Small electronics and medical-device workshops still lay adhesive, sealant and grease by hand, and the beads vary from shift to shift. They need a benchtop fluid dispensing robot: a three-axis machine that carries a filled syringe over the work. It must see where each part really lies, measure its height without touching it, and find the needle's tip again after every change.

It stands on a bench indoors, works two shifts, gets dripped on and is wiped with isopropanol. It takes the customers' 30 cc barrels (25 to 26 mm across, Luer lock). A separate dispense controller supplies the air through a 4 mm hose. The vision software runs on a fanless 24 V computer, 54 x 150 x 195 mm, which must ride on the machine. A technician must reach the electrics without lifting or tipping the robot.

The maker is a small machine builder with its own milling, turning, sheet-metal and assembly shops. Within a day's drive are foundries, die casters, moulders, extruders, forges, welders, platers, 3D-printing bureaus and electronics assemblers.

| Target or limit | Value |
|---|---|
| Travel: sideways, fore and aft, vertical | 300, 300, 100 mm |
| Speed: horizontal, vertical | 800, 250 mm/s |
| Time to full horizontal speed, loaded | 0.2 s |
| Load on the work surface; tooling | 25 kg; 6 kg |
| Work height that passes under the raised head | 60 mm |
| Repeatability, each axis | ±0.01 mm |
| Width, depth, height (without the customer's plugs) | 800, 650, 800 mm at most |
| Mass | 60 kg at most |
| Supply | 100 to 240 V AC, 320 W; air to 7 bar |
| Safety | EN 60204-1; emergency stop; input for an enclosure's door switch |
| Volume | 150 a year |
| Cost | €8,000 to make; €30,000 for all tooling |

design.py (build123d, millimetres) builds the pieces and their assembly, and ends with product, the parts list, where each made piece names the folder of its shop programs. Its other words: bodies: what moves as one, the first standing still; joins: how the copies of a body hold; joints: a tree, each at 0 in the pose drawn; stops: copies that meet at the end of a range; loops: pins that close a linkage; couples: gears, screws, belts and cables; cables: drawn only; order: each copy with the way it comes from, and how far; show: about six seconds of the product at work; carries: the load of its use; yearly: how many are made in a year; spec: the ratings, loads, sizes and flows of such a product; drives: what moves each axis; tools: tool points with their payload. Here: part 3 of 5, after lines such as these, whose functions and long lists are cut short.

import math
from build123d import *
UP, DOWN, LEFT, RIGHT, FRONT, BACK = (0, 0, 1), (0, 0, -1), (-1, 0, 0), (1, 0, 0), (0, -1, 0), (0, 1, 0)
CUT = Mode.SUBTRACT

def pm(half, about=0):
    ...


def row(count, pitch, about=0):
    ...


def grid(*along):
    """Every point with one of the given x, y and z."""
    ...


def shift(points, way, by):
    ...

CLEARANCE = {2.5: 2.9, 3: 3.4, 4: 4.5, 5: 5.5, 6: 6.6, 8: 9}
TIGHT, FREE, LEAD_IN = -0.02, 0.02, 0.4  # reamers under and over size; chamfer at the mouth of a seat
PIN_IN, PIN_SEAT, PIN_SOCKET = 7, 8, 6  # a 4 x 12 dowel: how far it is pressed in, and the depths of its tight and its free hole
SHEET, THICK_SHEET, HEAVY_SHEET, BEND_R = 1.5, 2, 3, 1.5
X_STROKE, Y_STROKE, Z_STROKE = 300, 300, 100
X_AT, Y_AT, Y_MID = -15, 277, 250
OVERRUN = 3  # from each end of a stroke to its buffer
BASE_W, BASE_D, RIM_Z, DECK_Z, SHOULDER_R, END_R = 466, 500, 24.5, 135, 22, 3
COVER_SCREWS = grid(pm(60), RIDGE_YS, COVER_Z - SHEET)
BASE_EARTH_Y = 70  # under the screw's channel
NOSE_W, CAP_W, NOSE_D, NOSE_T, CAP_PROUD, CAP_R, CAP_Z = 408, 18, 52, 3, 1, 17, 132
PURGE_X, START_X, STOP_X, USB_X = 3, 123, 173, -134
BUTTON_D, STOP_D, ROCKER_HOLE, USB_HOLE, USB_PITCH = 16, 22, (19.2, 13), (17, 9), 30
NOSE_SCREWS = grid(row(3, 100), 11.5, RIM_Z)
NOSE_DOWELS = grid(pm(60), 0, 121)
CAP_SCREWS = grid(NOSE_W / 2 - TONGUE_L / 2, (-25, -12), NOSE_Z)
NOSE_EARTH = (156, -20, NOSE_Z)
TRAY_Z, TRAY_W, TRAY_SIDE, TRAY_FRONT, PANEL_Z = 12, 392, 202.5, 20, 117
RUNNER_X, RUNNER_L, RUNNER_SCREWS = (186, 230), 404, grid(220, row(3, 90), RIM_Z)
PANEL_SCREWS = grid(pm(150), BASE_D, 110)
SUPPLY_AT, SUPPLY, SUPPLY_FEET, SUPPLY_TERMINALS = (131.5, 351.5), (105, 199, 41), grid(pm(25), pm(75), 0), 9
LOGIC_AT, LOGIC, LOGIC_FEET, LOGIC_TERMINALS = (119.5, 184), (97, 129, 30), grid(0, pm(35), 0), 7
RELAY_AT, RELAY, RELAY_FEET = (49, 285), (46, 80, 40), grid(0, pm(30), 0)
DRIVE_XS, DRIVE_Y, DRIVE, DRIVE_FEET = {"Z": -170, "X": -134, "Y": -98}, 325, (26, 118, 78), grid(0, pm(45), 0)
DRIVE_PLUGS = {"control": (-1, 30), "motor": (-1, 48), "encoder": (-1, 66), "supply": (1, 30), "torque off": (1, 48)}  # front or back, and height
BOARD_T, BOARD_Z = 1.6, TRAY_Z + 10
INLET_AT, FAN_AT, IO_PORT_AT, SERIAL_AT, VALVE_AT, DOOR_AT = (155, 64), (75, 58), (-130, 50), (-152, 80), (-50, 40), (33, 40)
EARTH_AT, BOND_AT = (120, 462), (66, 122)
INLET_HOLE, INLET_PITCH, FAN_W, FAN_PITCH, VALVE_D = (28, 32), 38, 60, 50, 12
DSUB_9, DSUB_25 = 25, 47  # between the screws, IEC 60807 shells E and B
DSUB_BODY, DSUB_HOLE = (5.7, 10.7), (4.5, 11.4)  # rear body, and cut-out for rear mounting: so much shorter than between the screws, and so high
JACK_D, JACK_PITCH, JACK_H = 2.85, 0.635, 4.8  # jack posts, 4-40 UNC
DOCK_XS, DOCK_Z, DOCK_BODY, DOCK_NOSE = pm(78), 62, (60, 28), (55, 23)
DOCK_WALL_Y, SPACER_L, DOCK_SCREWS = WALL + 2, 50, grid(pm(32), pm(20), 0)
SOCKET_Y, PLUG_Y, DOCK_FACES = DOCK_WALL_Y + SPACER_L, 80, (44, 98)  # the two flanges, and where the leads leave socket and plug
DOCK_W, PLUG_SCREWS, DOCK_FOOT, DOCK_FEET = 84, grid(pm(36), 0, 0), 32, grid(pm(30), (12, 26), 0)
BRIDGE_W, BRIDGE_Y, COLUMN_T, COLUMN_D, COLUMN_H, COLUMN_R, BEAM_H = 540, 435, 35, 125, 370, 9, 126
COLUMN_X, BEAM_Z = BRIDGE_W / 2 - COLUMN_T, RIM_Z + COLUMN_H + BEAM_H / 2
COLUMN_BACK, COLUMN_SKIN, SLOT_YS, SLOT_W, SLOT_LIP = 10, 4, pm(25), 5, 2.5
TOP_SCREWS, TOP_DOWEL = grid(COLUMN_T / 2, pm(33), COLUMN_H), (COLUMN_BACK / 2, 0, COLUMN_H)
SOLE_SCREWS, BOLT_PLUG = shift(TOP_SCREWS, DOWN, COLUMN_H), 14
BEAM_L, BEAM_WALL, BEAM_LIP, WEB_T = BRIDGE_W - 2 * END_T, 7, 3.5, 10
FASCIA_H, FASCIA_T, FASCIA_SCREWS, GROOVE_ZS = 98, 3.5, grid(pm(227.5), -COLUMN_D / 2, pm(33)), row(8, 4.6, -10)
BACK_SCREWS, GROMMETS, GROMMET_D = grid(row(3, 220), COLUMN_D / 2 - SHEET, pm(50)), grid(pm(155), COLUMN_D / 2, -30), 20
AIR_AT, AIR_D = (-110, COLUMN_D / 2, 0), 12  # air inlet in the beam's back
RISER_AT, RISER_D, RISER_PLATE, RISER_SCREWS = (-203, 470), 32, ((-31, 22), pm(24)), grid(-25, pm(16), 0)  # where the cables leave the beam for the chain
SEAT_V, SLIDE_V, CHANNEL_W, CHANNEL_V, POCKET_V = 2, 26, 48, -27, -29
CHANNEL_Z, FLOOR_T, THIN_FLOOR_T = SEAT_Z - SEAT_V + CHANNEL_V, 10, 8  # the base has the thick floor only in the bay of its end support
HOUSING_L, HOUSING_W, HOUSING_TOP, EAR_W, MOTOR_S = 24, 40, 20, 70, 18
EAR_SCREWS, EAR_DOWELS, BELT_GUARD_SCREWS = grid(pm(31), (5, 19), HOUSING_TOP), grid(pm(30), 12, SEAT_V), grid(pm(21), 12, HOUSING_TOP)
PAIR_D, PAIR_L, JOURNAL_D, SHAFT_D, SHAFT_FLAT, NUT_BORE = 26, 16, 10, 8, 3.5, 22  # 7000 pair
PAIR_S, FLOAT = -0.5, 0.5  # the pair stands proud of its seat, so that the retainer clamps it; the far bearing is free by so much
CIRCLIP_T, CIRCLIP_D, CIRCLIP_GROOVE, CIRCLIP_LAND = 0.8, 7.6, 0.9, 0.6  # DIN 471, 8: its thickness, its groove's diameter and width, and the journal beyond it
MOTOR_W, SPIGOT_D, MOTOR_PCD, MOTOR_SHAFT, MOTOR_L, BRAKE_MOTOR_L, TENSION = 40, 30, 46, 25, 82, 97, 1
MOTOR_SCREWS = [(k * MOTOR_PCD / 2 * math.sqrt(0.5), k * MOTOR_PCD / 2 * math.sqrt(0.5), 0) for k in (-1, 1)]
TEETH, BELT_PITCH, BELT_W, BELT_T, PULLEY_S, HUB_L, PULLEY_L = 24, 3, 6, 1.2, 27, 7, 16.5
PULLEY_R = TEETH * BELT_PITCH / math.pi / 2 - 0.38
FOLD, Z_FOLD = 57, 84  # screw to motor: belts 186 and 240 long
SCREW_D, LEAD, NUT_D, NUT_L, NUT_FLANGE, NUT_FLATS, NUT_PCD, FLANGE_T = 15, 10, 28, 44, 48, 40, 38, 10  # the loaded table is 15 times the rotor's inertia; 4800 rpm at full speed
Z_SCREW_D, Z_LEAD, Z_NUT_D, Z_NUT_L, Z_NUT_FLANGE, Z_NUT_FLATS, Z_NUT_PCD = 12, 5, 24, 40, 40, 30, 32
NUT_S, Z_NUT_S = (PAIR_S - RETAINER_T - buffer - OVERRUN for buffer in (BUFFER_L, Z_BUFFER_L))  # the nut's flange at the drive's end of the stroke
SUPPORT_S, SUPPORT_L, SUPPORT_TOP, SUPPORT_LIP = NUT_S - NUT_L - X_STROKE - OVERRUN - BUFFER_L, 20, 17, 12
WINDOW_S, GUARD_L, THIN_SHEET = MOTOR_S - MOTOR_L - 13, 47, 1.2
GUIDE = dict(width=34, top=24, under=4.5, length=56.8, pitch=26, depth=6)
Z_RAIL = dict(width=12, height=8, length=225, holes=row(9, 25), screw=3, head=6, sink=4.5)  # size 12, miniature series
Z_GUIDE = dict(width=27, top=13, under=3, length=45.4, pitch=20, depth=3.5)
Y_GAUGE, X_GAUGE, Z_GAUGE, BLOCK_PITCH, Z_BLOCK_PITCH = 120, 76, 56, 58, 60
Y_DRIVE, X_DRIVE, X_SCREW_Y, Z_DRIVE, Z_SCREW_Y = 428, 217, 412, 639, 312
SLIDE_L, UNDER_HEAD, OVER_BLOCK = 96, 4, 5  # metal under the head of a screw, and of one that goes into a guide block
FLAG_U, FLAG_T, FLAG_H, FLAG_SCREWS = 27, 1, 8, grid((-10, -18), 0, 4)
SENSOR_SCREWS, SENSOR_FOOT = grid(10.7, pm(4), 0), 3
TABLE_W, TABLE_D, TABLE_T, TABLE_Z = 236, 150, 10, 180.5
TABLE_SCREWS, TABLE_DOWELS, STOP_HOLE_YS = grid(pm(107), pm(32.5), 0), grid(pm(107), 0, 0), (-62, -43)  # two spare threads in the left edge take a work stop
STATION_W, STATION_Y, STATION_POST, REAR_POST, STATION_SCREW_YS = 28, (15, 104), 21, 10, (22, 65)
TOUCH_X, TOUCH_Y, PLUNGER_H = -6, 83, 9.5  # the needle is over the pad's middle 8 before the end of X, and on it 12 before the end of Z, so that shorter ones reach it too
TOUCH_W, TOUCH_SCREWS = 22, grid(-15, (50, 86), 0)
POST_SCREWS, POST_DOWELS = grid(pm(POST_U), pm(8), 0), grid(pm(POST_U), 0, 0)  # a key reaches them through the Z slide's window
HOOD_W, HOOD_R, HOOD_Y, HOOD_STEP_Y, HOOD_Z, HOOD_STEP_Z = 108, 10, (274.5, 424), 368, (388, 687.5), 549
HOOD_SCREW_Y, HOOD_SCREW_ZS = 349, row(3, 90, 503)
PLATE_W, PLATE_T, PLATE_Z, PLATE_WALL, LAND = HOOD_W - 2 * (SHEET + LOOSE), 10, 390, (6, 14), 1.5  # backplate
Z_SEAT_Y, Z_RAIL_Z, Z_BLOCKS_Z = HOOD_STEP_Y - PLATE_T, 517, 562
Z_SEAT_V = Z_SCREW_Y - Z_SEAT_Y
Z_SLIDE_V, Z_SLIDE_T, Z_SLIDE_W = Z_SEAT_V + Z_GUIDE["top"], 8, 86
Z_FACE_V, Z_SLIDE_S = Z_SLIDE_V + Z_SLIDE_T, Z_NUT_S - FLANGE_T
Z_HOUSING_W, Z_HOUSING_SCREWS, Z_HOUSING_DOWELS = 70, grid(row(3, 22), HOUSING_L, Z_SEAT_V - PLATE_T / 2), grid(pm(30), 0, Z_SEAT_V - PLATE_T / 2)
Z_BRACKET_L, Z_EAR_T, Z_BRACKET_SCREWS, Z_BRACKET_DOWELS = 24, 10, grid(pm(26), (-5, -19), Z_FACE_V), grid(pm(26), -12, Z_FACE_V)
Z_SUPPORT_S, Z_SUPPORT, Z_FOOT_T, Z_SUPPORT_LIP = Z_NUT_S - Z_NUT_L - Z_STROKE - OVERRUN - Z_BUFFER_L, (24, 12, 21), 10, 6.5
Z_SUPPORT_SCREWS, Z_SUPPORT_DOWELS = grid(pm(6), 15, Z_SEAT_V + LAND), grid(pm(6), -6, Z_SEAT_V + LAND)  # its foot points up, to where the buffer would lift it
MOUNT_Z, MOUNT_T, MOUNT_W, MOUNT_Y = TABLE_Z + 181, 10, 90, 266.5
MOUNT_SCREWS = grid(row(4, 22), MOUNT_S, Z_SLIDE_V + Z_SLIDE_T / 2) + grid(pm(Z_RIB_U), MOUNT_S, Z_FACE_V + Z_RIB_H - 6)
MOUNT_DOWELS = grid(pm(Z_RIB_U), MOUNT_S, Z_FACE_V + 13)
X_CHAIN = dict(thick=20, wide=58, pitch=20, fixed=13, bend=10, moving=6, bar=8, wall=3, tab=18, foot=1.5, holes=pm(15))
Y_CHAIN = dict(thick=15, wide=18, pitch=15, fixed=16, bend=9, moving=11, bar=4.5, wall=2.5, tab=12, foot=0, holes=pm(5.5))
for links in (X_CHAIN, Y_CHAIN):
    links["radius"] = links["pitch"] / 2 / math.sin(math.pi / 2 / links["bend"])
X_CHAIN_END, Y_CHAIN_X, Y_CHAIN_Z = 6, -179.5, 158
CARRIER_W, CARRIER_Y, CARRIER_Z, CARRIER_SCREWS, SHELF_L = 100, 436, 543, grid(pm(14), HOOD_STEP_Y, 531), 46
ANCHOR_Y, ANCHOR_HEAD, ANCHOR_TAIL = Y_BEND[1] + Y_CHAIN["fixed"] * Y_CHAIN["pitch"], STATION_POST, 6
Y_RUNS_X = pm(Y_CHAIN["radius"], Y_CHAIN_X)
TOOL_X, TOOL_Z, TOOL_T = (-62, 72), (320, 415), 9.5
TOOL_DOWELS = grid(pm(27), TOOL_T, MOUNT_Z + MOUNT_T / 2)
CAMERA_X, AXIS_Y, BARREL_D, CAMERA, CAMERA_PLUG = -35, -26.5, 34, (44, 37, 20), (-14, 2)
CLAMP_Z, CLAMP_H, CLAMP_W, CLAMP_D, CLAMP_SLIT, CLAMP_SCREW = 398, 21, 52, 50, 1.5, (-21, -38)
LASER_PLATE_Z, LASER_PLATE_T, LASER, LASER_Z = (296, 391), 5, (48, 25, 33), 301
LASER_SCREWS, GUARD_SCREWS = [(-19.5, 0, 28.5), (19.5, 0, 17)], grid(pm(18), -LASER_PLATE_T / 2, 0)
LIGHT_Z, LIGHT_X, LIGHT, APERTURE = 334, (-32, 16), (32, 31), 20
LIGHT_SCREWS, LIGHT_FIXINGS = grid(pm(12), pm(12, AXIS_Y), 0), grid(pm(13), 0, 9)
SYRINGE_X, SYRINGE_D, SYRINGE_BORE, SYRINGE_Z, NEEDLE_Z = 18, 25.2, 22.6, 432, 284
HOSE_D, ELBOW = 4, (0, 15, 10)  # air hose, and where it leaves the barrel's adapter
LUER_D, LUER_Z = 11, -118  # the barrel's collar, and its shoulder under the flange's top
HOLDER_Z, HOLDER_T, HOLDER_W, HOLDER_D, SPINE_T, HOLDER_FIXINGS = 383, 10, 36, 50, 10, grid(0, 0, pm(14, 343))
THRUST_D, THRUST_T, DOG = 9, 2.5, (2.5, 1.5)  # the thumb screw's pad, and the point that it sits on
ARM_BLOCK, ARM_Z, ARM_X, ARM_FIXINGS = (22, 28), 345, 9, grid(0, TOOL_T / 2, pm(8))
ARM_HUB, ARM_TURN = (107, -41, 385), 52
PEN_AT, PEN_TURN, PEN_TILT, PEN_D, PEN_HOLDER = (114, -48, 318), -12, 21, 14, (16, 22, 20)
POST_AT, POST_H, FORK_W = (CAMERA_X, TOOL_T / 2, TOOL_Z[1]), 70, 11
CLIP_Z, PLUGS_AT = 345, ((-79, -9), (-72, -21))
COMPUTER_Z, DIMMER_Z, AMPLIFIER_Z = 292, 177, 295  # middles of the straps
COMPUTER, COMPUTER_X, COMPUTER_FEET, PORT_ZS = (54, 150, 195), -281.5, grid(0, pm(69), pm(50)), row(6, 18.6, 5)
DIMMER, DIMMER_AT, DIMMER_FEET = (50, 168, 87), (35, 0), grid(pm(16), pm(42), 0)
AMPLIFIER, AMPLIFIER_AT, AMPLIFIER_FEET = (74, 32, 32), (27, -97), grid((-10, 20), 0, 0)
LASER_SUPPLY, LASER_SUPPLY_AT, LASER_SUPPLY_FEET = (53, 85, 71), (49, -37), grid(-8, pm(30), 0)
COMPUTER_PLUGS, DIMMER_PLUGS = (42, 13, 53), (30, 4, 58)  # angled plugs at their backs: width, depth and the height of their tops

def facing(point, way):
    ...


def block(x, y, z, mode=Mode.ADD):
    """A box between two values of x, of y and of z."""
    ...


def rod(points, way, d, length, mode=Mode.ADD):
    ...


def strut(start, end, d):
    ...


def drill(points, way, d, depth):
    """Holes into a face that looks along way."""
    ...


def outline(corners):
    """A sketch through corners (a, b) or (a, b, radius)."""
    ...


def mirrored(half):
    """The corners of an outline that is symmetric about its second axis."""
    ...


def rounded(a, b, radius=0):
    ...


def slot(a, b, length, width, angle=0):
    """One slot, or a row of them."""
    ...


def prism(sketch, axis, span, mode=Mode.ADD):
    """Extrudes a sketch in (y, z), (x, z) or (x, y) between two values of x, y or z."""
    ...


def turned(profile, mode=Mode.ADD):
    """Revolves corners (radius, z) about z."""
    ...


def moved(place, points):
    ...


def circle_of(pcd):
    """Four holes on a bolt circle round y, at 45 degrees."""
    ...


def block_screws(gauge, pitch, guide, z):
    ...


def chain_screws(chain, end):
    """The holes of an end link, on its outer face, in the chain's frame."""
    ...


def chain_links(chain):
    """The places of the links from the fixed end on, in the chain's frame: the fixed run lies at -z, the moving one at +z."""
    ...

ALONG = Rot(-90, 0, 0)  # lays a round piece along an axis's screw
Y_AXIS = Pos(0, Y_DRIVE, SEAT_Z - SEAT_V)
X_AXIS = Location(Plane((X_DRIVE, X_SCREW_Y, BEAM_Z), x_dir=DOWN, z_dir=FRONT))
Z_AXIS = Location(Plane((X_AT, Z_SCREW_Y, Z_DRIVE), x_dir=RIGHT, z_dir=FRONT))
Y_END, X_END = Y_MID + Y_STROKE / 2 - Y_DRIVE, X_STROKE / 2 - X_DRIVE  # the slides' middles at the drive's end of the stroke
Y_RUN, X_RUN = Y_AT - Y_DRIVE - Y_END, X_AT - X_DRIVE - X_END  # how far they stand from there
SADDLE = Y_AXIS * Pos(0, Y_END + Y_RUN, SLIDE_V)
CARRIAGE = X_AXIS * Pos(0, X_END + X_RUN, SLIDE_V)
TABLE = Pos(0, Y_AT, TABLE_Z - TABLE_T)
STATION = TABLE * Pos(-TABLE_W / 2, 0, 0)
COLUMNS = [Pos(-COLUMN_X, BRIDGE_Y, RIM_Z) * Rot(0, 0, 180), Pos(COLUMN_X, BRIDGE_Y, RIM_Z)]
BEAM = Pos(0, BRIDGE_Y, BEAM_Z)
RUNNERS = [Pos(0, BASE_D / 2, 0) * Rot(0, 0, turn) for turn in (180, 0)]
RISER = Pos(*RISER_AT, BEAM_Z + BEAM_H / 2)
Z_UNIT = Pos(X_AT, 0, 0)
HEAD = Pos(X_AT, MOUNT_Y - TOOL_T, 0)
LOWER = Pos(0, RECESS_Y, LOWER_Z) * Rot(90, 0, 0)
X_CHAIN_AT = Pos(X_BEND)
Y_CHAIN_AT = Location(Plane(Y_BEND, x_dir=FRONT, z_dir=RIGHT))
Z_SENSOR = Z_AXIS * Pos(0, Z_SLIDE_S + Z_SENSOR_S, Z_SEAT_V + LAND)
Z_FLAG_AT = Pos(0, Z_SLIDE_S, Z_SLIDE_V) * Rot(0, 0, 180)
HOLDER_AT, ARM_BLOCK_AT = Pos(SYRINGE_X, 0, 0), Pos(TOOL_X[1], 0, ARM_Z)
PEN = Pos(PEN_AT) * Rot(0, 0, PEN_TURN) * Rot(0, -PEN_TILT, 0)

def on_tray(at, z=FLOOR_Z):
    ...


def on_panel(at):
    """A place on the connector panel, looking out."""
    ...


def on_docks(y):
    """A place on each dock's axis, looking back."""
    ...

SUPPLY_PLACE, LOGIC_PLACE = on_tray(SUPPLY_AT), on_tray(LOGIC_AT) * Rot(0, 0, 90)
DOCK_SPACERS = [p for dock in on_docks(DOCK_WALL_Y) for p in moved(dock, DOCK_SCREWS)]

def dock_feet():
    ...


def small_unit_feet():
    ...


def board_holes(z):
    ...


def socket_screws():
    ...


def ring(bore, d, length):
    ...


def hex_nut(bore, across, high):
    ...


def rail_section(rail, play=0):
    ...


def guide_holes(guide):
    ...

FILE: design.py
def make_guide_block(rail, guide):
    """Steel body between two end caps with wipers; the grease nipple is at +y."""
    half, long = guide["width"] / 2, guide["length"] / 2
    with BuildPart() as part:
        prism(rounded(pm(half), (guide["under"], guide["top"]), 0.5), "y", pm(0.72 * long))
        prism(rounded(pm(half - 0.4), (guide["under"] + 0.2, guide["top"] - 0.5), 1), "y", pm(long))
        if guide is GUIDE:
            rod([(0, long, guide["top"] - 5.5)], BACK, 5, 4)
        prism(rail_section(rail, 0.1), "y", pm(long), CUT)
        drill(guide_holes(guide), UP, rail["screw"], guide["depth"])
    return part.part


def drive_flat(z):
    block((SHAFT_FLAT, SHAFT_D), pm(SHAFT_D), z, CUT)


def make_ball_screw(d, far, step, bearing):
    """Its ends come machined: the far journal with a circlip's groove, the seat of the bearing pair, M10 x 1, and the pulley's journal with a flat."""
    end, groove = PULLEY_S + PULLEY_L, far - bearing - CIRCLIP_GROOVE
    tip = groove - CIRCLIP_LAND
    with BuildPart() as screw:
        turned([(0, tip), (SHAFT_D / 2 - 0.2, tip), (SHAFT_D / 2, tip + 0.2), (SHAFT_D / 2, groove), (CIRCLIP_D / 2, groove), (CIRCLIP_D / 2, far - bearing),
                (SHAFT_D / 2, far - bearing), (SHAFT_D / 2, far), (step / 2, far), (step / 2, far + 1),
                (d / 2, far + 1), (d / 2, PAIR_S), (JOURNAL_D / 2, PAIR_S), (JOURNAL_D / 2, PULLEY_S - 0.5), (JOURNAL_D / 2 - 0.5, PULLEY_S), (SHAFT_D / 2, PULLEY_S),
                (SHAFT_D / 2, end - 0.4), (SHAFT_D / 2 - 0.4, end), (0, end)])
        drive_flat((PULLEY_S + 0.5, end))
    return screw.part


def nut_holes(pcd):
    return [(u, v, 0) for u, _, v in circle_of(pcd)]


def make_ball_nut(bore, d, length, flange, flats, pcd, m):
    with BuildPart() as nut:
        rod([(0, 0, 0)], DOWN, flange, FLANGE_T)
        block(*((pm(flats / 2), pm(flange)) if d == NUT_D else (pm(flange), pm(flats / 2))), (-FLANGE_T, 0), Mode.INTERSECT)
        rod([(0, 0, 0)], DOWN, d - 0.03, length)
        drill([(0, 0, 0)], UP, bore + 0.2, length)
        drill(nut_holes(pcd), UP, CLEARANCE[m], FLANGE_T)
    return nut.part


def make_bearing_ring(d, pitch, width, play=0.1):
    """A ring of a deep-groove bearing."""
    play = play if d > pitch else 0
    land, crest, (low, high) = pitch / 2 + play, pitch / 2 + width / 8 + play, pm(width / 6 + play, width / 2)
    with BuildPart() as race:
        turned([(d / 2, 0), (land, 0), (land, low), (crest, low), (crest, high), (land, high), (land, width), (d / 2, width)])
    return race.part


def make_circlip():
    """DIN 471, 8 x 0.8: keeps a far bearing on its journal."""
    lugs = grid(5.3, pm(1.7), 0)
    with BuildPart() as circlip:
        rod([(-0.2, 0, 0)], UP, 10.2, CIRCLIP_T)
        rod(lugs, UP, 2.8, CIRCLIP_T)
        block((0, 8), pm(0.5), (0, CIRCLIP_T), CUT)
        drill([(0, 0, 0)], DOWN, CIRCLIP_D, CIRCLIP_T)
        drill(lugs, DOWN, 1.2, CIRCLIP_T)
    return circlip.part


def make_lock_nut():
    with BuildPart() as nut:
        add(Pos(0, 0, 4) * hex_nut(JOURNAL_D, 14, 6.5))
        add(ring(JOURNAL_D, 14, 4))
    return nut.part


def make_pulley():
    """24 teeth, 3 pitch, with a set screw in its hub."""
    teeth = (HUB_L + 1, PULLEY_L - 1)
    with BuildPart() as pulley:
        with BuildSketch(Plane.XY.offset(teeth[0])):
            Circle(PULLEY_R)
            with PolarLocations(PULLEY_R - 0.25, TEETH):
                Circle(0.9, mode=CUT)
        extrude(amount=teeth[1] - teeth[0])
        rod([(0, 0, HUB_L), (0, 0, teeth[1])], UP, 27, 1)
        rod([(0, 0, 0)], UP, 18, HUB_L)
        drill([(0, 0, 0)], DOWN, SHAFT_D + FREE, PULLEY_L)
        drill([(9, 0, HUB_L / 2)], RIGHT, 4, 6)
    return pulley.part


def make_belt(fold):
    with BuildPart() as belt:
        with BuildSketch():
            with Locations((0, fold / 2)):
                SlotCenterToCenter(fold, 2 * (PULLEY_R + BELT_T), rotation=90)
                SlotCenterToCenter(fold, 2 * PULLEY_R, rotation=90, mode=CUT)
                with GridLocations(2 * PULLEY_R + 0.4, BELT_PITCH, 2, fold // BELT_PITCH - 4):
                    Circle(0.9)
        extrude(amount=BELT_W)
    return belt.part


def make_motor(length):
    """40 flange, 30 spigot, 46 bolt circle; the encoder, and on the long one the brake, sit behind the stator."""
    half = MOTOR_W / 2
    with BuildPart() as motor:
        prism(rounded(pm(half), pm(half), 3), "z", (-10, 0))
        prism(outline(mirrored([(half - 6, -half), (half, 6 - half), (half, half - 6), (half - 6, half)])), "z", (18 - length, -10))
        prism(rounded(pm(half - 1), pm(half - 1), 8), "z", (-length, 18 - length))
        rod([(0, 0, 0)], UP, SPIGOT_D, 2.5)
        if length == BRAKE_MOTOR_L:
            block((-half - 10, 1 - half), (-5, 14), (5 - length, 45 - length))
        else:
            for x in pm(9):
                block(pm(6, x), pm(5), (-length - 8, -length))
        drill([(0, 0, 2.5)], UP, SHAFT_D + 0.1, 31)
        drill(MOTOR_SCREWS, UP, 4, 8)
    return motor.part


def make_motor_shaft():
    with BuildPart() as shaft:
        rod([(0, 0, -28)], UP, SHAFT_D, 28 + MOTOR_SHAFT)
        chamfer(shaft.edges().filter_by(GeomType.CIRCLE), 0.4)
        drive_flat((PULLEY_S - MOTOR_S, MOTOR_SHAFT))
    return shaft.part


def make_home_sensor():
    with BuildPart() as sensor:
        block(pm(6.7), pm(3), (0, 12))
        block(pm(3), pm(3), (5, 12), CUT)
        block((6.7, 14.7), pm(7), (0, SENSOR_FOOT))
        drill(SENSOR_SCREWS, DOWN, CLEARANCE[2.5], SENSOR_FOOT)
    return sensor.part


def make_chain_link(chain, end=None):
    pitch, half, side, wall = chain["pitch"], chain["thick"] / 2, chain["wide"] / 2, chain["wall"]
    lap, pin, play, land = 1.8 * half, 0.5 * half, 0.1, pm(chain["bar"] / 2, chain["pitch"] / 2)
    back = [(0, half), (0, -half)] if end == "fixed" else [(land[0], half), (0, 0), (land[0], -half)]
    front = [(pitch, -half), (pitch, half)] if end == "moving" else [(land[1], -half), (pitch, 0), (land[1], half)]
    with BuildPart() as link:
        prism(outline(back + front), "y", pm(side))
        block((-1, pitch + 1), pm(side - wall), pm(half - 2), CUT)
        for x in ((-1, land[0]), (land[1], pitch + 1)):
            block(x, pm(side - wall), pm(half), CUT)
        if end != "fixed":
            rod([(0, wall / 2 - side - play, 0)], BACK, lap + 4 * play, 2 * (side + play) - wall, CUT)
            for way in (FRONT, BACK):
                rod([(0, way[1] * (side - wall / 2 + play), 0)], way, lap, wall / 2 - play)
            rod([(0, -side, 0)], BACK, pin + 2 * play, 2 * side, CUT)
        for way in (FRONT, BACK) * (end != "moving"):
            drill([(pitch, way[1] * side, 0)], way, lap + 4 * play, wall / 2 + play)
            rod([(pitch, way[1] * (side - wall), 0)], way, lap, wall / 2 - play)
            rod([(pitch, way[1] * (side - wall), 0)], way, pin, wall)
        if end:
            holes = moved(chain_links(chain)[0 if end == "fixed" else -1].inverse(), chain_screws(chain, end))
            (x, _, z), inward = holes[0], -math.copysign(1, holes[0][2])
            block(pm(chain["tab"] / 2, x), pm(side), (z, z + inward * wall))
            for y in row(8, 5) * (chain is X_CHAIN):  # the comb that the cables are tied to
                block(pm(4, x + math.copysign(chain["tab"] / 2 + 4, x)), pm(1.2, y), (z + inward * wall / 2, z + inward * wall))
            drill(holes, (0, 0, -inward), CLEARANCE[3], wall)
    return link.part


# ---------------------------------------------------------------- bought: electrics

def unit_case(size, feet, m):
    wide, deep, high = size
    prism(rounded(pm(wide / 2), pm(deep / 2), 2), "z", (0, high))
    drill(feet, DOWN, m, 6)


def supply_terminals(size, count):
    _, deep, high = size
    return grid(row(count, 11), 7 - deep / 2, high - 5)


def enclosed_supply(size, feet, m, count):
    wide, deep, high = size
    unit_case(size, feet, m)
    block(pm(wide / 2 - 5), (-deep / 2, 14 - deep / 2), (high - 7, high), CUT)
    rod(supply_terminals(size, count), DOWN, 6, 2)
    drill(grid(row(5, 18), row(3, 18, 55 - deep / 2), high), UP, 10, 1)


def make_power_supply():
    with BuildPart() as supply:
        enclosed_supply(SUPPLY, SUPPLY_FEET, 4, SUPPLY_TERMINALS)
        drill([(0, 55, SUPPLY[2])], UP, 56, 2)
    return supply.part


def make_logic_supply():
    with BuildPart() as supply:
        enclosed_supply(LOGIC, LOGIC_FEET, 3, LOGIC_TERMINALS)
    return supply.part


def relay_terminals():
    return grid(row(5, 8), pm(RELAY[1] / 2 - 6), RELAY[2] - 3)


def make_safety_relay():
    with BuildPart() as relay:
        unit_case(RELAY, RELAY_FEET, 3)
        drill(relay_terminals(), DOWN, 4, 3)
    return relay.part


def make_servo_drive():
    wide, deep, high = DRIVE
    with BuildPart() as drive:
        unit_case(DRIVE, DRIVE_FEET, 3)
        for y in row(9, 11):
            block((-wide / 2, 4 - wide / 2), pm(3.5, y), (8, high), CUT)
        for end, z in DRIVE_PLUGS.values():
            block(pm(6), (0, end * (deep / 2 + 6)), pm(6, z))
    return drive.part


def dock_outline(size, more=0):
    return rounded(pm(size[0] / 2 + more), pm(size[1] / 2 + more), 2)


def make_dock_socket():
    with BuildPart() as socket:
        prism(rounded(pm(38), pm(26), 3), "z", (0, 3))
        prism(dock_outline(DOCK_BODY), "z", (DOCK_FACES[0] - SOCKET_Y, 0))
        prism(dock_outline(DOCK_NOSE, 3.5), "z", (3, 15))
        prism(dock_outline(DOCK_NOSE, 0.2), "z", (5, 15), CUT)
        chamfer(socket.faces().sort_by(Axis.Z)[-1].inner_wires()[0].edges(), 1.8)
        drill(DOCK_SCREWS, DOWN, CLEARANCE[4], 3)
    return socket.part


def make_dock_plug():
    with BuildPart() as plug:
        prism(rounded(pm(DOCK_W / 2 - 1), pm(DOCK_BODY[1] / 2 + 3), 3), "z", (-5, 0))
        prism(dock_outline(DOCK_BODY), "z", (0, DOCK_FACES[1] - PLUG_Y))
        prism(dock_outline(DOCK_NOSE), "z", (SOCKET_Y + 5 - PLUG_Y, -5))
        chamfer(plug.faces().sort_by(Axis.Z)[0].edges(), 1)
        drill(PLUG_SCREWS, UP, 4, 5)
    return plug.part


def make_inlet():
    """IEC 60320 C14, with fuse and filter."""
    wide, high = INLET_HOLE
    with BuildPart() as inlet:
        prism(rounded(pm(INLET_PITCH / 2 + 4), pm(high / 2 + 2), 4), "z", (0, SHEET))
        prism(rounded(pm(wide / 2 - 0.3), pm(high / 2 - 0.3), 1.5), "z", (-45, 0))
        prism(outline(mirrored([(7.5, -12), (12.2, -7), (12.2, 4.3)])), "z", (-15, SHEET), CUT)
        for x, y in ((-7, -2), (7, -2), (0, -6)):
            block(pm(1, x), pm(2, y), (-15, -2))
        block(pm(11), (7, 14), (0.5, SHEET), CUT)
        drill(grid(pm(INLET_PITCH / 2), 0, 0), DOWN, CLEARANCE[3], SHEET)
    return inlet.part


def d_shell(pitch, less=0):
    half = pitch / 2 - 4 - less
    return outline(mirrored([(half - 1.4, less - 4.1, 2), (half, 4.1 - less, 2)]))


def make_dsub(pitch):
    """Its flange lies behind the panel, and has two 4-40 nuts for the jack posts."""
    nuts = grid(pm(pitch / 2), 0, 0)
    with BuildPart() as socket:
        prism(rounded(pm(pitch / 2 + 3), pm(6.3), 1), "z", (-1, 0))
        prism(rounded(pm((pitch - DSUB_BODY[0]) / 2), pm(DSUB_BODY[1] / 2), 2), "z", (-9, -1))
        prism(d_shell(pitch), "z", (0, 6))
        prism(d_shell(pitch, 0.6), "z", (1, 6), CUT)
        rod(nuts, DOWN, 4.5, 4.5)
        drill(nuts, UP, JACK_D, 4.5)
    return socket.part


def make_round_socket():
    """M12 x 1 on both sides, IEC 61076-2-101."""
    with BuildPart() as socket:
        turned([(0, -14), (VALVE_D / 2, -14), (VALVE_D / 2, 0), (8, 0), (8, 2), (VALVE_D / 2, 2), (VALVE_D / 2, 11), (4.5, 11), (4.5, 1), (0, 1)])
    return socket.part

def make_door_plug():
    """Bridges both stop channels until an enclosure's door switch takes its place."""
    with BuildPart() as plug:
        turned([(0, 11), (VALVE_D / 2, 11), (VALVE_D / 2, 3), (7.5, 3), (7.5, 13), (6, 14), (6, 20, 1), (0, 20)])
    return plug.part


def make_air_inlet():
    """Bulkhead union with a push-in collet at each end."""
    with BuildPart() as inlet:
        add(hex_nut(2.5, 14, 4))
        rod([(0, 0, -12)], UP, AIR_D, 12)
        rod([(0, 0, 4)], UP, 10, 8)
        drill([(0, 0, 12)], UP, 2.5, 24)
        drill([(0, 0, 12)], UP, HOSE_D, 10)
    return inlet.part


def fan_holes():
    return grid(pm(FAN_PITCH / 2), pm(FAN_PITCH / 2), 0)


def make_fan():
    with BuildPart() as fan:
        with BuildSketch():
            RectangleRounded(FAN_W, FAN_W, 4)
            Circle(FAN_W / 2 - 2, mode=CUT)
            Circle(13)
            with PolarLocations(20, 7):
                Rectangle(19, 1.5, rotation=20)
        extrude(amount=-15)
        drill(fan_holes(), UP, 4.3, 15)
    return fan.part


def make_usb_socket():
    """USB type A, on the back of the panel."""
    with BuildPart() as socket:
        prism(slot(0, 0, USB_PITCH + 8, 10), "z", (-7, 0))
        prism(rounded(pm(USB_HOLE[0] / 2 - 0.3), pm(USB_HOLE[1] / 2 - 0.3), 1.5), "z", (-22, NOSE_T))
        block(pm(6.25), pm(2.55), (-6, NOSE_T), CUT)
        block(pm(5.5), (0.3, 2.1), (-6, NOSE_T - 0.5))
        drill(grid(pm(USB_PITCH / 2), 0, 0), UP, 3, 7)
    return socket.part


def button_body(d, depth):
    rod([(0, 0, 0)], DOWN, d, 12)
    rod([(0, 0, 0)], DOWN, d - 1.5, depth)


def make_purge_switch():
    with BuildPart() as switch:
        button_body(BUTTON_D, 24)
        rod([(0, 0, 0)], UP, 20, 7)
    return switch.part


def make_purge_button():
    with BuildPart() as button:
        turned([(0, 7), (8, 7), (8, 11.5, 1.5), (0, 12.5)])
    return button.part


def make_start_switch():
    with BuildPart() as switch:
        button_body(BUTTON_D, 24)
        prism(rounded(pm(10), pm(12.5), 1), "z", (0, 7))
    return switch.part


def make_start_button():
    with BuildPart() as button:
        prism(rounded(pm(7.8), pm(10.3), 1), "z", (7, 10))
    return button.part


def make_stop_switch():
    with BuildPart() as switch:
        button_body(STOP_D, 34)
        turned([(0, 1), (14, 1), (14, 8), (9, 9), (9, 11), (0, 11)])
        rod([(0, 0, 0)], UP, STOP_D, 1)
    return switch.part


def make_stop_mushroom():
    with BuildPart() as knob:
        turned([(0, 11), (15, 11), (15, 22, 3), (8, 24.5), (0, 25)])
        with Locations((0, 0, 11)), PolarLocations(16, 12):
            Cylinder(1.8, 20, mode=CUT)
    return knob.part


def make_rocker_switch():
    """Snaps in: a spring arm with a barb at each end."""
    half, high = ROCKER_HOLE[0] / 2 - 0.1, ROCKER_HOLE[1] / 2 - 0.1
    with BuildPart() as switch:
        prism(rounded(pm(11.5), pm(8.3), 1), "z", (0, 2))
        prism(rounded(pm(half - 2), pm(high), 1), "z", (-16, 0))
        for side in (-1, 1):
            prism(outline([(side * x, z) for x, z in ((half - 2, -16), (half, -16), (half, -7), (half + 0.6, -NOSE_T), (half, -NOSE_T), (half, -1), (half - 0.8, -1), (half - 0.8, -14.5), (half - 2, -14.5))]), "y", pm(3))
            block(pm(0.4, side * 4), pm(2.4), (-22, -16))
    return switch.part


def make_rocker():
    with BuildPart() as rocker:
        prism(outline([(-7.5, 2), (7.5, 2), (7.5, 5.5), (0, 3.5), (-7.5, 3)]), "y", pm(5.2))
    return rocker.part


def make_touch_switch():
    near, far = STATION_Y[0] + STATION_POST + 4, STATION_Y[1] - REAR_POST - 3.5
    with BuildPart() as switch:
        prism(rounded((-TOUCH_W, 0), (near, far), 1), "z", (-17, 0))
        rod([(TOUCH_X, TOUCH_Y, 0)], UP, 5, PLUNGER_H)
        rod([(TOUCH_X, TOUCH_Y, 0)], UP, 3, PLUNGER_H + 3)
        drill(TOUCH_SCREWS, UP, 2.5, 6)
    return switch.part


# ---------------------------------------------------------------- bought: side units

def rear_plugs(plugs, x, back):
    wide, deep, top = plugs
    block(pm(wide / 2, x), (back, back + deep), (top - 16, top))


def make_computer():
    wide, deep, high = COMPUTER
    with BuildPart() as case:
        prism(rounded((-wide, 0), pm(high / 2), 2), "y", pm(deep / 2))
        block((-wide, 10 - wide), pm(deep / 2 - 2), pm(high), CUT)
        rod(COMPUTER_FEET, RIGHT, 10, -BRIDGE_W / 2 - THICK_SHEET - COMPUTER_X)
        drill(shift(COMPUTER_FEET, RIGHT, -BRIDGE_W / 2 - THICK_SHEET - COMPUTER_X), RIGHT, 4, 8)
        block(pm(9, -29), (-deep / 2, 0.6 - deep / 2), pm(9, 73), CUT)
        rod(grid(-9.5, -deep / 2, (66, 83)), FRONT, 10, 1.5)
        drill(grid(-9.5, -deep / 2 - 1.5, (66, 83)), FRONT, 5, 8)
        for z in pm(4, -71):  # two USB sockets
            block(pm(6.5, -wide / 2), (-deep / 2, 8 - deep / 2), pm(2.8, z), CUT)
        drill(grid(4 - wide, -deep / 2, row(3, 92)), FRONT, 3.5, 1)
        rear_plugs(COMPUTER_PLUGS, -wide / 2, deep / 2)
    return case.part


def make_computer_fins():
    wide, deep, high = COMPUTER
    with BuildPart() as fins:
        with BuildSketch() as section:
            add(rounded((-wide, 10 - wide), pm(high / 2)))
            with Locations(*[(-wide, z) for z in (*row(15, 5.4, 50), *row(14, 5.4, -52))]):
                Rectangle(14, 3.2, mode=CUT)
        prism(section.sketch, "y", pm(deep / 2 - 2))
    return fins.part


def make_computer_port():
    with BuildPart() as port:
        prism(slot(0, 0, DSUB_9 + 5, 5), "z", (0, 0.4))
        prism(d_shell(DSUB_9), "z", (0, 5))
        prism(d_shell(DSUB_9, 0.6), "z", (0, 5), CUT)
        add([Pos(x, 0, 0) * hex_nut(2.5, 4.8, 5) for x in pm(DSUB_9 / 2)])
    return port.part


def plug_hood():
    prism(rounded(pm(17), pm(7.5), 2), "z", (5, 21))
    prism(d_shell(DSUB_9, 0.6), "z", (0.5, 5))
    for x in pm(DSUB_9 / 2):  # the heads of its two jack screws
        rod([(x, 0, 21)], UP, 7, 4)
        block(pm(2, x), pm(0.4), (24, 25), CUT)
        block(pm(0.4, x), pm(2), (24, 25), CUT)


def make_upper_plug():
    """D-sub plug, its lead angled up to a ferrite."""
    with BuildPart() as plug:
        plug_hood()
        strut((3, 0, 17), (6, 3, 27), 9)
        strut((5, 2, 25), (22, 12, 26), 8)
        with BuildPart(mode=Mode.PRIVATE) as ferrite:
            turned([(0, 0), (9.5, 0, 2), (9.5, 4), (8.9, 4.5), (9.5, 5), (9.5, 22, 4), (0, 22)])
        add(facing((20.5, 10, 25), (0.55, 0.8, 0.2)) * ferrite.part)
    return plug.part


def make_lower_plug():
    """D-sub plug, with the adapter that hangs on its lead."""
    with BuildPart() as plug:
        plug_hood()
        strut((4, 2, 16), (5, -26, 28), 8)
        with BuildPart(mode=Mode.PRIVATE) as adapter:
            prism(rounded(pm(11), pm(17.5), 3), "z", pm(6))
            fillet(adapter.edges().filter_by(Plane.XY), 1.5)
            for y in pm(9):  # the catches of its shell
                block(pm(2.5, 3), pm(0.8, y), (4.5, 6), CUT)
            rod([(0, -16, 0)], FRONT, 6, 8)
        add(Pos(1.5, -41, 29) * Rot(0, 0, -13) * adapter.part)
    return plug.part


def make_dimmer():
    wide, deep, high = DIMMER
    with BuildPart() as dimmer:
        prism(rounded(pm(wide / 2), (0, high), 3), "y", pm(deep / 2))
        prism(rounded(pm(wide / 2 - 3), (3, high - 3), 1), "y", (-deep / 2, 1 - deep / 2), CUT)
        with Locations(facing((0, 1 - deep / 2, 63), FRONT)), PolarLocations(14, 12):  # ticks of the dial
            Box(4, 1, 0.8, mode=CUT)
        rod([(0, 1 - deep / 2, 63)], FRONT, 16, 13)
        with BuildSketch() as seam:
            add(rounded(pm(wide / 2 + 1), (-1, high + 1)))
            add(rounded(pm(wide / 2 - 0.5), (0.5, high - 0.5), 2.5), mode=CUT)
        for y in pm(deep / 2 - 9):  # between the case and its end caps
            prism(seam.sketch, "y", pm(0.4, y), CUT)
        drill(grid(wide / 2, pm(34), (10, 54)), RIGHT, 3.4, 2)
        drill(DIMMER_FEET, DOWN, 3, 6)
        rear_plugs(DIMMER_PLUGS, 0, deep / 2)
    return dimmer.part


def make_dimmer_rocker():
    front = 1 - DIMMER[1] / 2
    with BuildPart() as rocker:
        prism(outline([(front, 13), (front - 2, 13), (front - 2.5, 21), (front - 4.5, 29), (front, 29)]), "x", pm(5, -9))
    return rocker.part


def make_amplifier():
    with BuildPart() as amplifier:
        unit_case(AMPLIFIER, AMPLIFIER_FEET, 3)
        rod([(-AMPLIFIER[0] / 2, 0, 12)], LEFT, 9, 14)
    return amplifier.part


def make_amplifier_lid():
    wide, deep, high = AMPLIFIER
    with BuildPart() as lid:
        prism(rounded(pm(wide / 2 - 1), (5, high - 1), 2), "y", (-deep / 2 - 3, -deep / 2))
        block((12 - wide / 2, wide / 2 - 6), (-deep / 2 - 3, -deep / 2 - 2), (15, high - 5), CUT)
        drill(grid(row(4, 12, 3), -deep / 2 - 3, 10), FRONT, 5, 1)
        for x in pm(wide / 2 - 4):  # its two hinge ribs
            block(pm(1, x), (-deep / 2 - 4.5, -deep / 2 - 3), (7, high - 3))
    return lid.part


def make_laser_supply():
    wide, deep, high = LASER_SUPPLY
    with BuildPart() as supply:
        unit_case(LASER_SUPPLY, LASER_SUPPLY_FEET, 3)
        prism(rounded(pm(wide / 2), (-deep / 2 - 20, 0), 2), "z", (AMPLIFIER[2] + 3, high))
        block((-wide / 2 - 17, 0), (-deep / 2 - 12, 0), (AMPLIFIER[2] + 4, high - 13))
        drill(grid(-wide / 2 - 17, row(4, 10, -28), high - 23), LEFT, 5, 2)
        drill(grid(row(4, 10, -5), -6, high), UP, 5, 2)
    return supply.part


# ---------------------------------------------------------------- bought: optics and fluid

def make_camera():
    """Stands on its clamp, by its C-mount barrel."""
    wide, deep, high = CAMERA
    with BuildPart() as camera:
        prism(rounded(pm(wide / 2), pm(deep / 2), 2), "z", (0, high))
        rod([(0, 0, 0)], DOWN, BARREL_D - 0.04, CLAMP_H + 6)
        rod([(*CAMERA_PLUG, high)], UP, 12, 38)
        for z, long in ((0, 14), (15, 11)):  # the plug's locking ring and its shell
            rod([(*CAMERA_PLUG, high + z)], UP, 15, long)
        rod([(17, 6, high)], UP, 5, 6)
    return camera.part


def make_lens():
    with BuildPart() as lens:
        turned([(0, 0), (11, 0), (11, -14), (10.4, -14.5), (11, -15), (11, -26), (9, -29), (7, -29), (7, -27), (0, -27)])
    return lens.part


def make_light():
    """Coaxial light: the camera looks through it."""
    with BuildPart() as light:
        prism(rounded(LIGHT_X, pm(LIGHT[0] / 2, AXIS_Y), 1), "z", (-LIGHT[1], 0))
        drill([(0, AXIS_Y, 0)], UP, APERTURE, LIGHT[1])
        drill(LIGHT_SCREWS, UP, 3, 6)
        for x, way in zip(LIGHT_X, (LEFT, RIGHT)):  # the screws of its end plates
            drill(grid(x, pm(10, AXIS_Y), -LIGHT[1] / 2), way, 3, 0.8)
        rod([(LIGHT_X[0], AXIS_Y, -4)], LEFT, 6, 6)
    return light.part


def make_laser_head():
    wide, deep, high = LASER
    with BuildPart() as laser:
        prism(outline([(-wide / 2, 0, 2), (wide / 2, 0, 2), (wide / 2, high - 10), (wide / 2 - 7, high), (-wide / 2, high, 2)]), "y", (-deep, 0))
        block((-17, 14), (-deep, 0.3 - deep), (13, 25), CUT)
        block((-16, 16), (3 - deep, -3), (0, 1), CUT)
        rod([(12, -deep / 2, high - 1)], UP, 9, 4)
        drill(LASER_SCREWS, BACK, CLEARANCE[3], deep)
    return laser.part


def make_syringe():
    """30 cc barrel with a Luer lock, ISO 80369-7: a 6% cone, 4 across at its tip. It hangs from z = 0."""
    outer, inner = SYRINGE_D / 2, SYRINGE_BORE / 2
    with BuildPart() as syringe:
        prism(slot(0, 0, 42, 28), "z", (-2.5, 0))
        turned([(0, 0), (outer, 0), (outer, -110), (LUER_D / 2, LUER_Z), (LUER_D / 2, -127), (4, -127), (4, -120), (2.27, -120), (2, -129), (0, -129)])
        turned([(0, 0), (inner, 0), (inner, -109.5), (1, -118), (1, -129), (0, -129)], CUT)
    return syringe.part


def make_piston():
    with BuildPart() as piston:
        turned([(0, -9), (SYRINGE_BORE / 2, 0), (SYRINGE_BORE / 2, 10), (SYRINGE_BORE / 2 - 1, 10), (SYRINGE_BORE / 2 - 1, 0.5), (0, -7.5)])
    return piston.part


def make_barrel_adapter():
    """Brings the air to the piston. A quarter turn takes its hooks under the barrel's flange."""
    plug = SYRINGE_BORE / 2 - 0.15
    with BuildPart() as adapter:
        turned([(0, 0), (21.3, 0), (21.3, -2.5), (17, -2.5), (17, -5), (24.5, -5), (24.5, 4), (0, 4)])
        block(pm(25), pm(8), (-5, 4), Mode.INTERSECT)
        turned([(0, 4), (14, 4), (14, 0), (plug, 0), (plug, -3.7), (9.6, -3.7), (9.6, -6.3), (plug, -6.3), (plug, -8), (plug - 1, -9), (0, -9)])
        rod([(0, 0, 4)], UP, 10, ELBOW[2] + 1)
        rod([ELBOW], FRONT, 8, ELBOW[1])
        drill([(0, 0, -9)], DOWN, 2.5, 10.5 + ELBOW[2])
        drill([ELBOW], BACK, 2, ELBOW[1])
    return adapter.part


def make_o_ring():
    """19 x 2, squeezed 15% between groove and barrel."""
    with BuildPart() as seal:
        Torus(10.5, 1)
    return seal.part


def make_needle():
    long = SYRINGE_Z - NEEDLE_Z
    with BuildPart() as needle:
        turned([(2.24, -121), (3.6, -121), (3.2, -130), (1.2, -137), (0.45, -137), (0.45, -long), (0.3, -long), (0.3, -135), (1.97, -130)])
    return needle.part


def make_thumb_screw():
    with BuildPart() as screw:
        rod([(0, 0, 0)], UP, 4, 10)
        rod([(0, 0, 0)], DOWN, *DOG)
        with BuildSketch(Plane.XY.offset(10)):
            Circle(5)
            with PolarLocations(5.2, 16):
                Circle(0.5, mode=CUT)
        extrude(amount=5)
    return screw.part


def make_thrust_pad():
    """Spreads the thumb screw's force along the barrel's thin wall."""
    with BuildPart() as pad:
        rod([(0, 0, 0)], DOWN, THRUST_D, THRUST_T)
        drill([(0, 0, 0)], UP, DOG[0] - 0.05, DOG[1])
    return pad.part


def arm_axis():
    return Vector(math.cos(math.radians(ARM_TURN)), math.sin(math.radians(ARM_TURN)), 0)


def make_camera_arm():
    """Jointed arm: a ball at each end and an elbow, all locked by one knob."""
    root, tip = Vector(ARM_BLOCK_AT.position) + Vector(ARM_X, 0, 0), (PEN * Pos(0, 0, PEN_HOLDER[2])).position
    tip_way = (tip - PEN.position).normalized()
    with BuildPart() as arm:
        for stud, way, half in ((root, Vector(FRONT), 6), (tip, tip_way, -6)):
            ball, elbow = stud + way * 9, Vector(ARM_HUB) + arm_axis() * half
            strut(stud - way * 7.5, stud + way, 6)
            strut(stud, stud + way * 2, 11)
            strut(stud, ball, 6.5)
            toward = (elbow - ball).normalized()
            with Locations(facing(ball, toward)):
                Sphere(7.5)
            strut(ball + toward, ball + toward * 20, 14)
            strut(ball + toward * 19, elbow, 8.5)
        strut(Vector(ARM_HUB) - arm_axis() * 12, Vector(ARM_HUB) + arm_axis() * 12, 21)
        drill([Vector(ARM_HUB) - arm_axis() * 12], tuple(-arm_axis()), 13, 1.5)
        strut(Vector(ARM_HUB) - arm_axis() * 13, Vector(ARM_HUB), 8)
    return arm.part


def make_arm_knob():
    with BuildPart() as knob:
        turned([(0, 12), (5, 12), (5, 20), (11, 21), (11, 29, 2), (0, 29)])
    return knob.part


def make_pen_camera():
    with BuildPart() as pen:
        turned([(0, -48), (4.5, -48), (4.5, -49), (PEN_D / 2 - 0.02, -49), (PEN_D / 2 - 0.02, 14), (5.5, 15), (5.5, 22), (3.5, 30), (0, 30)])
    return pen.part


def make_plug_clip():
    """Its two pairs of jaws spring round the in-line plugs of laser and light."""
    with BuildPart() as clip:
        prism(outline([(TOOL_X[0], TOOL_T), (TOOL_X[0] - 2.5, TOOL_T), (TOOL_X[0] - 2.5, 0), (-88, 0, 6), (-88, -28, 8), (TOOL_X[0] - 2, -28, 3), (TOOL_X[0] - 2, -2), (TOOL_X[0], -2)]), "z", (CLIP_Z, CLIP_Z + 10))
        block((TOOL_X[0] - 2.5, TOOL_X[0]), (0.5, TOOL_T), (CLIP_Z - 14, CLIP_Z))
        drill([(TOOL_X[0], TOOL_T / 2, CLIP_Z - 10)], RIGHT, CLEARANCE[3], 2.5)
        for (x, y), d, way in zip(PLUGS_AT, (11, 8), (LEFT, FRONT)):
            drill([(x, y, CLIP_Z)], DOWN, d, 10)
            block(*[(at, at + 12 * w) if w else pm(0.4 * d, at) for at, w in zip((x, y), way)], (CLIP_Z, CLIP_Z + 10), CUT)
    return clip.part


def make_inline_plug(d, length):
    with BuildPart() as plug:
        turned([(0, 0), (d / 2, 0), (d / 2, 0.45 * length), (d / 2 + 1, 0.45 * length), (d / 2 + 1, 0.7 * length), (d / 2, 0.7 * length), (4, length), (0, length)])
    return plug.part


def make_cable_clamp():
    """P-clip under a screw of the Z cover."""
    with BuildPart() as clamp:
        block((-SHEET, 0), (-5, 14), pm(5))
        rod([(-9, 13, -5)], UP, 18, 10)
        drill([(-9, 13, 5)], UP, 15, 10)
        drill([(0, 0, 0)], RIGHT, CLEARANCE[3], SHEET)
    return clamp.part


# ---------------------------------------------------------------- places of the copies

HERE = Location()
AXES = {  # each axis: its frame, the body that carries it and the one that it moves, screw to motor, where the nut stands, its far bearing
    "Y": dict(frame=Y_AXIS, on="frame", moves="table", fold=FOLD, nut=NUT_S + Y_RUN, support=SUPPORT_S, lead=LEAD),
    "X": dict(frame=X_AXIS, on="frame", moves="carriage", fold=FOLD, nut=NUT_S + X_RUN, support=SUPPORT_S, lead=LEAD),
    "Z": dict(frame=Z_AXIS, on="carriage", moves="slide", fold=Z_FOLD, nut=Z_NUT_S, support=Z_SUPPORT_S, lead=Z_LEAD)}


def on_screw(names, s, of=None):
    """Places along the screws of these axes: at s, or at s from the axis's nut or support."""
    return [AXES[n]["frame"] * Pos(0, s + (AXES[n][of] if of else 0), 0) for n in names]


def on_motor(names, s):
    return [AXES[n]["frame"] * Pos(0, s, -AXES[n]["fold"]) for n in names]


def guide_places(slide, gauge, pitch, guide):
    return [slide * Pos(u, s, -guide["top"]) * Rot(0, 0, 180 * (s < 0)) for u in pm(gauge / 2) for s in pm(pitch / 2)]


RAILS = [*[Y_AXIS * Pos(u, Y_END - Y_STROKE / 2, SEAT_V) for u in pm(Y_GAUGE / 2)], *[X_AXIS * Pos(u, X_END - X_STROKE / 2, SEAT_V) for u in pm(X_GAUGE / 2)]]
Z_RAILS = [Z_AXIS * Pos(u, Z_RAIL_Z - Z_DRIVE, Z_SEAT_V) for u in pm(Z_GAUGE / 2)]
BLOCKS = guide_places(SADDLE, Y_GAUGE, BLOCK_PITCH, GUIDE) + guide_places(CARRIAGE, X_GAUGE, BLOCK_PITCH, GUIDE)
Z_BLOCKS = guide_places(Z_AXIS * Pos(0, Z_BLOCKS_Z - Z_DRIVE, Z_SLIDE_V), Z_GAUGE, Z_BLOCK_PITCH, Z_GUIDE)
PULLEYS = [place * ALONG for n in AXES for place in on_screw(n, PULLEY_S) + on_motor(n, PULLEY_S)]
BUFFERS, Z_BUFFERS = ([place * ALONG for n in names for place in on_screw(n, nut + OVERRUN) + on_screw(n, 0, "support")] for names, nut in (("YX", NUT_S), ("Z", Z_NUT_S)))
SLOT_NUT_ZS = [(Y_CHAIN_Z, COMPUTER_Z), (DIMMER_Z, AMPLIFIER_Z)]
SLOT_NUTS = [column * Location(Plane((SLOT_LIP, y, z - RIM_Z), x_dir=UP, z_dir=LEFT)) for column, zs in zip(COLUMNS, SLOT_NUT_ZS) for z in zs for y in SLOT_YS]
COMPUTER_AT = Pos(COMPUTER_X, BRIDGE_Y, COMPUTER_Z)
PORTS = [COMPUTER_AT * Pos(-COMPUTER[0] / 2, -COMPUTER[1] / 2, z) * Rot(90, 0, 0) for z in PORT_ZS]
CAMERA_AT = HEAD * Pos(CAMERA_X, AXIS_Y, CLAMP_Z + CLAMP_H)
SYRINGE_AT = HEAD * Pos(SYRINGE_X, AXIS_Y, SYRINGE_Z)
USB_AT, ROCKER_AT = LOWER * Pos(USB_X, 0, -NOSE_T), LOWER * Pos(STOP_X, 0, 0)
X_LINKS, Y_LINKS = ([frame * link for link in chain_links(chain)] for frame, chain in ((X_CHAIN_AT, X_CHAIN), (Y_CHAIN_AT, Y_CHAIN)))
CHAINS = {"X": dict(X_CHAIN, links=X_LINKS, rolls=1), "Y": dict(Y_CHAIN, links=Y_LINKS, rolls=-1)}  # rolls: the way of the axis that lengthens the fixed run
for name, chain in CHAINS.items():
    chain["bodies"] = ["frame", *[f"{name} link {k}" for k in range(1, len(chain["links"]) - 1)], AXES[name]["moves"]]
EARTHS = [on_tray(EARTH_AT) * Rot(0, 0, 90), Pos(NOSE_EARTH) * Pos(0, 0, NOSE_T) * Rot(0, 0, 180), on_tray(BOND_AT), Pos(0, BASE_EARTH_Y, CHANNEL_Z - FLOOR_T) * Rot(180, 0, 0)]
LUGS = [*[earth * Pos(0, 0, 0.5) for earth in EARTHS], EARTHS[2] * Pos(0, 0, 1.3) * Rot(0, 0, 180)]  # the inlet's earth has its stud to itself; the tray's second stud takes two
SLEEVES = [(Y_RUNS_X[0], ANCHOR_Y + ANCHOR_HEAD, Y_CHAIN_Z), (Y_RUNS_X[1], Y_AT + STATION_Y[0] + STATION_POST, Y_CHAIN_Z)]
AIR_INLET, FORK_AT = BEAM * Pos(AIR_AT) * ALONG, HEAD * Pos(POST_AT) * Pos(0, 0, POST_H)
THUMB_SCREW_AT = SYRINGE_AT * facing((0, -SYRINGE_D / 2 - THRUST_T, HOLDER_Z + HOLDER_T / 2 - SYRINGE_Z), FRONT)
CLAMP_SCREW_AT = Z_UNIT * Pos(-HOOD_W / 2, HOOD_SCREW_Y, HOOD_SCREW_ZS[-1])


def fixing(kind, body, place, points, way, grip=0):
    """A set of like fasteners: their heads lie grip above the points, and look along way."""
    spots = [place * facing(p, way) for p in shift(points, way, grip)]
    return dict(kind=kind, body=body, spots=spots, way=[round(v, 4) for v in Plane(spots[0]).z_dir])


FIXINGS = {  # set screws, and all screws of the drives and of what moves, go in with medium thread locker
    "nose dowels": fixing("Dowel 4x12", "frame", HERE, shift(NOSE_DOWELS, BACK, 8), FRONT),
    "y cover": fixing("Button screw M4x8", "frame", HERE, COVER_SCREWS, UP, SHEET),
    "nose": fixing("Button screw M4x10", "frame", HERE, NOSE_SCREWS, DOWN, NOSE_T),
    "nose caps": fixing("Tapping screw", "frame", HERE, [(side * x, y, z) for side in (-1, 1) for x, y, z in CAP_SCREWS], DOWN),
    "usb": fixing("Button screw M3x8", "frame", USB_AT, grid(pm(USB_PITCH / 2), 0, 0), UP, NOSE_T),
    "runners": fixing("Button screw M4x8", "frame", HERE, [p for r in RUNNERS for p in moved(r, RUNNER_SCREWS)], DOWN, SHEET),
    "base earth": fixing("Button screw M4x8", "frame", LUGS[3], [(0, 0, 0)], UP, 0.8),
    "belt guard": fixing("Button screw M3x6", "frame", Y_AXIS, BELT_GUARD_SCREWS, UP, THIN_SHEET),
    "soles": fixing("Button screw M4x8", "frame", HERE, [p for c in COLUMNS for p in moved(c, SOLE_SCREWS)], DOWN, SHEET),
    "riser plate": fixing("Button screw M4x8", "frame", RISER, RISER_SCREWS, UP, SHEET),
    "panel": fixing("Button screw M4x8", "frame", HERE, PANEL_SCREWS, BACK, SHEET),
    "standoffs": fixing("Standoff", "frame", HERE, board_holes(TRAY_Z), UP),
    "boards": fixing("Button screw M3x6", "frame", HERE, board_holes(BOARD_Z), UP, BOARD_T),
    "supply": fixing("Button screw M4x6", "frame", SUPPLY_PLACE, SUPPLY_FEET, DOWN, SHEET),
    "dock spacers": fixing("Dock spacer", "frame", HERE, DOCK_SPACERS, BACK),
    "dock sockets": fixing("Button screw M4x10", "frame", HERE, DOCK_SPACERS, BACK, SPACER_L + 3),
    "dock plugs": fixing("Button screw M4x8", "frame", HERE, [p for dock in on_docks(PLUG_Y) for p in moved(dock, PLUG_SCREWS)], BACK, HEAVY_SHEET),
    "dock brackets": fixing("Button screw M4x6", "frame", HERE, dock_feet(), DOWN, SHEET),
    "units": fixing("Button screw M3x6", "frame", HERE, small_unit_feet(), DOWN, SHEET),
    "inlet": fixing("Button screw M3x6", "frame", HERE, socket_screws()[:2], BACK, SHEET),
    "ports": fixing("Jack post", "frame", HERE, socket_screws()[2:], BACK),
    "socket nuts": fixing("Nut M3", "frame", HERE, socket_screws()[:2], FRONT, SHEET),
    "fan": fixing("Button screw M4x20", "frame", on_panel(FAN_AT), fan_holes(), UP),
    "fan nuts": fixing("Nut M4", "frame", on_panel(FAN_AT), fan_holes(), DOWN, SHEET + 15),
    "beam dowels": fixing("Dowel 4x12", "frame", HERE, [p for c in COLUMNS for p in moved(c, [TOP_DOWEL])], UP, -PIN_IN),
    "beam": fixing("Cap screw M6x20", "frame", HERE, [p for c in COLUMNS for p in moved(c, TOP_SCREWS)], UP, BEAM_WALL),
    "beam plugs": fixing("Hole plug 11", "frame", HERE, [p for c in COLUMNS for p in moved(c, TOP_SCREWS)], UP, BEAM_H),
    "beam cover": fixing("Button screw M3x8", "frame", BEAM, FASCIA_SCREWS, FRONT),
    "beam back": fixing("Button screw M3x6", "frame", BEAM, BACK_SCREWS, BACK, SHEET),
    "grommets": fixing("Grommet", "frame", BEAM, GROMMETS, BACK),
    "table dowels": fixing("Dowel 6x16", "table", TABLE, TABLE_DOWELS, UP, -11),
    "table": fixing("Cap screw M5x12", "table", TABLE, TABLE_SCREWS, UP, UNDER_HEAD),
    "station": fixing("Cap screw M4x30", "table", STATION, grid(0, STATION_SCREW_YS, TABLE_T / 2), LEFT, STATION_W - 5),
    "touch switch": fixing("Cap screw M2.5x12", "table", STATION, TOUCH_SCREWS, UP, TABLE_T - 2.5),
    "anchor": fixing("Button screw M4x12", "frame", HERE, grid(-COLUMN_X, [BRIDGE_Y + y for y in SLOT_YS], Y_CHAIN_Z), RIGHT, ANCHOR_TAIL),
    "y chain fixed": fixing("Button screw M3x8", "frame", Y_CHAIN_AT, chain_screws(Y_CHAIN, "fixed"), UP),
    "y chain moving": fixing("Button screw M3x8", "table", Y_CHAIN_AT, chain_screws(Y_CHAIN, "moving"), DOWN),
    "x chain fixed": fixing("Button screw M3x8", "frame", X_CHAIN_AT, chain_screws(X_CHAIN, "fixed"), UP, X_CHAIN["wall"]),
    "x chain moving": fixing("Button screw M3x8", "carriage", X_CHAIN_AT, chain_screws(X_CHAIN, "moving"), UP, X_CHAIN["wall"]),
    "x chain nuts": fixing("Clinch nut M3", "carriage", X_CHAIN_AT, chain_screws(X_CHAIN, "moving"), DOWN, THICK_SHEET),
    "post dowels": fixing("Dowel 4x12", "carriage", CARRIAGE, POST_DOWELS, UP, X_SCREW_Y - SLIDE_V - HOOD_STEP_Y - PIN_IN),
    "backplate": fixing("Cap screw M4x16", "carriage", CARRIAGE, POST_SCREWS, UP, X_SCREW_Y - SLIDE_V - Z_SEAT_Y + LAND - 4.5),
    "Z rails": fixing("Cap screw M3x10", "carriage", HERE, [p for r in Z_RAILS for p in moved(r, grid(0, Z_RAIL["holes"], 0))], FRONT, Z_RAIL["height"] - Z_RAIL["sink"]),
    "Z support": fixing("Cap screw M4x16", "carriage", on_screw("Z", 0, "support")[0], Z_SUPPORT_SCREWS, UP, Z_FOOT_T - 4),
    "Z support dowels": fixing("Dowel 4x12", "carriage", on_screw("Z", 0, "support")[0], Z_SUPPORT_DOWELS, UP, -PIN_IN),
    "Z housing dowels": fixing("Dowel 4x12", "carriage", Z_AXIS, Z_HOUSING_DOWELS, BACK, -PIN_IN),
    "Z housing": fixing("Cap screw M5x35", "carriage", Z_AXIS, Z_HOUSING_SCREWS, BACK),
    "Z sensor": fixing("Cap screw M2.5x8", "carriage", Z_SENSOR, SENSOR_SCREWS, UP, SENSOR_FOOT),
    "Z blocks": fixing("Cap screw M3x8", "slide", Z_AXIS * Pos(0, Z_BLOCKS_Z - Z_DRIVE, 0), block_screws(Z_GAUGE, Z_BLOCK_PITCH, Z_GUIDE, Z_SLIDE_V), UP, OVER_BLOCK),
    "Z bracket": fixing("Cap screw M4x16", "slide", Z_AXIS * Pos(0, Z_SLIDE_S, 0), Z_BRACKET_SCREWS, UP, Z_EAR_T),
    "Z bracket dowels": fixing("Dowel 4x16", "slide", Z_AXIS * Pos(0, Z_SLIDE_S, 0), Z_BRACKET_DOWELS, UP, Z_EAR_T - 16),
    "Z flange": fixing("Cap screw M4x20", "slide", on_screw("Z", 0, "nut")[0], circle_of(Z_NUT_PCD), BACK),

    "Z flag": fixing("Cap screw M3x6", "slide", Z_AXIS * Z_FLAG_AT, FLAG_SCREWS, FRONT, FLAG_T),
    "mount": fixing("Cap screw M4x16", "slide", Z_AXIS, MOUNT_SCREWS, FRONT, MOUNT_T - 4),
    "mount dowels": fixing("Dowel 4x12", "slide", Z_AXIS, MOUNT_DOWELS, FRONT, -PIN_IN),
    "tool dowels": fixing("Dowel 4x12", "slide", HEAD, TOOL_DOWELS, FRONT, -PIN_IN),
    "chain bracket": fixing("Button screw M4x10", "carriage", Z_UNIT, CARRIER_SCREWS, BACK, THICK_SHEET),
    "cable clamp": fixing("Button screw M3x8", "carriage", CLAMP_SCREW_AT, [(0, 0, 0)], LEFT, SHEET),
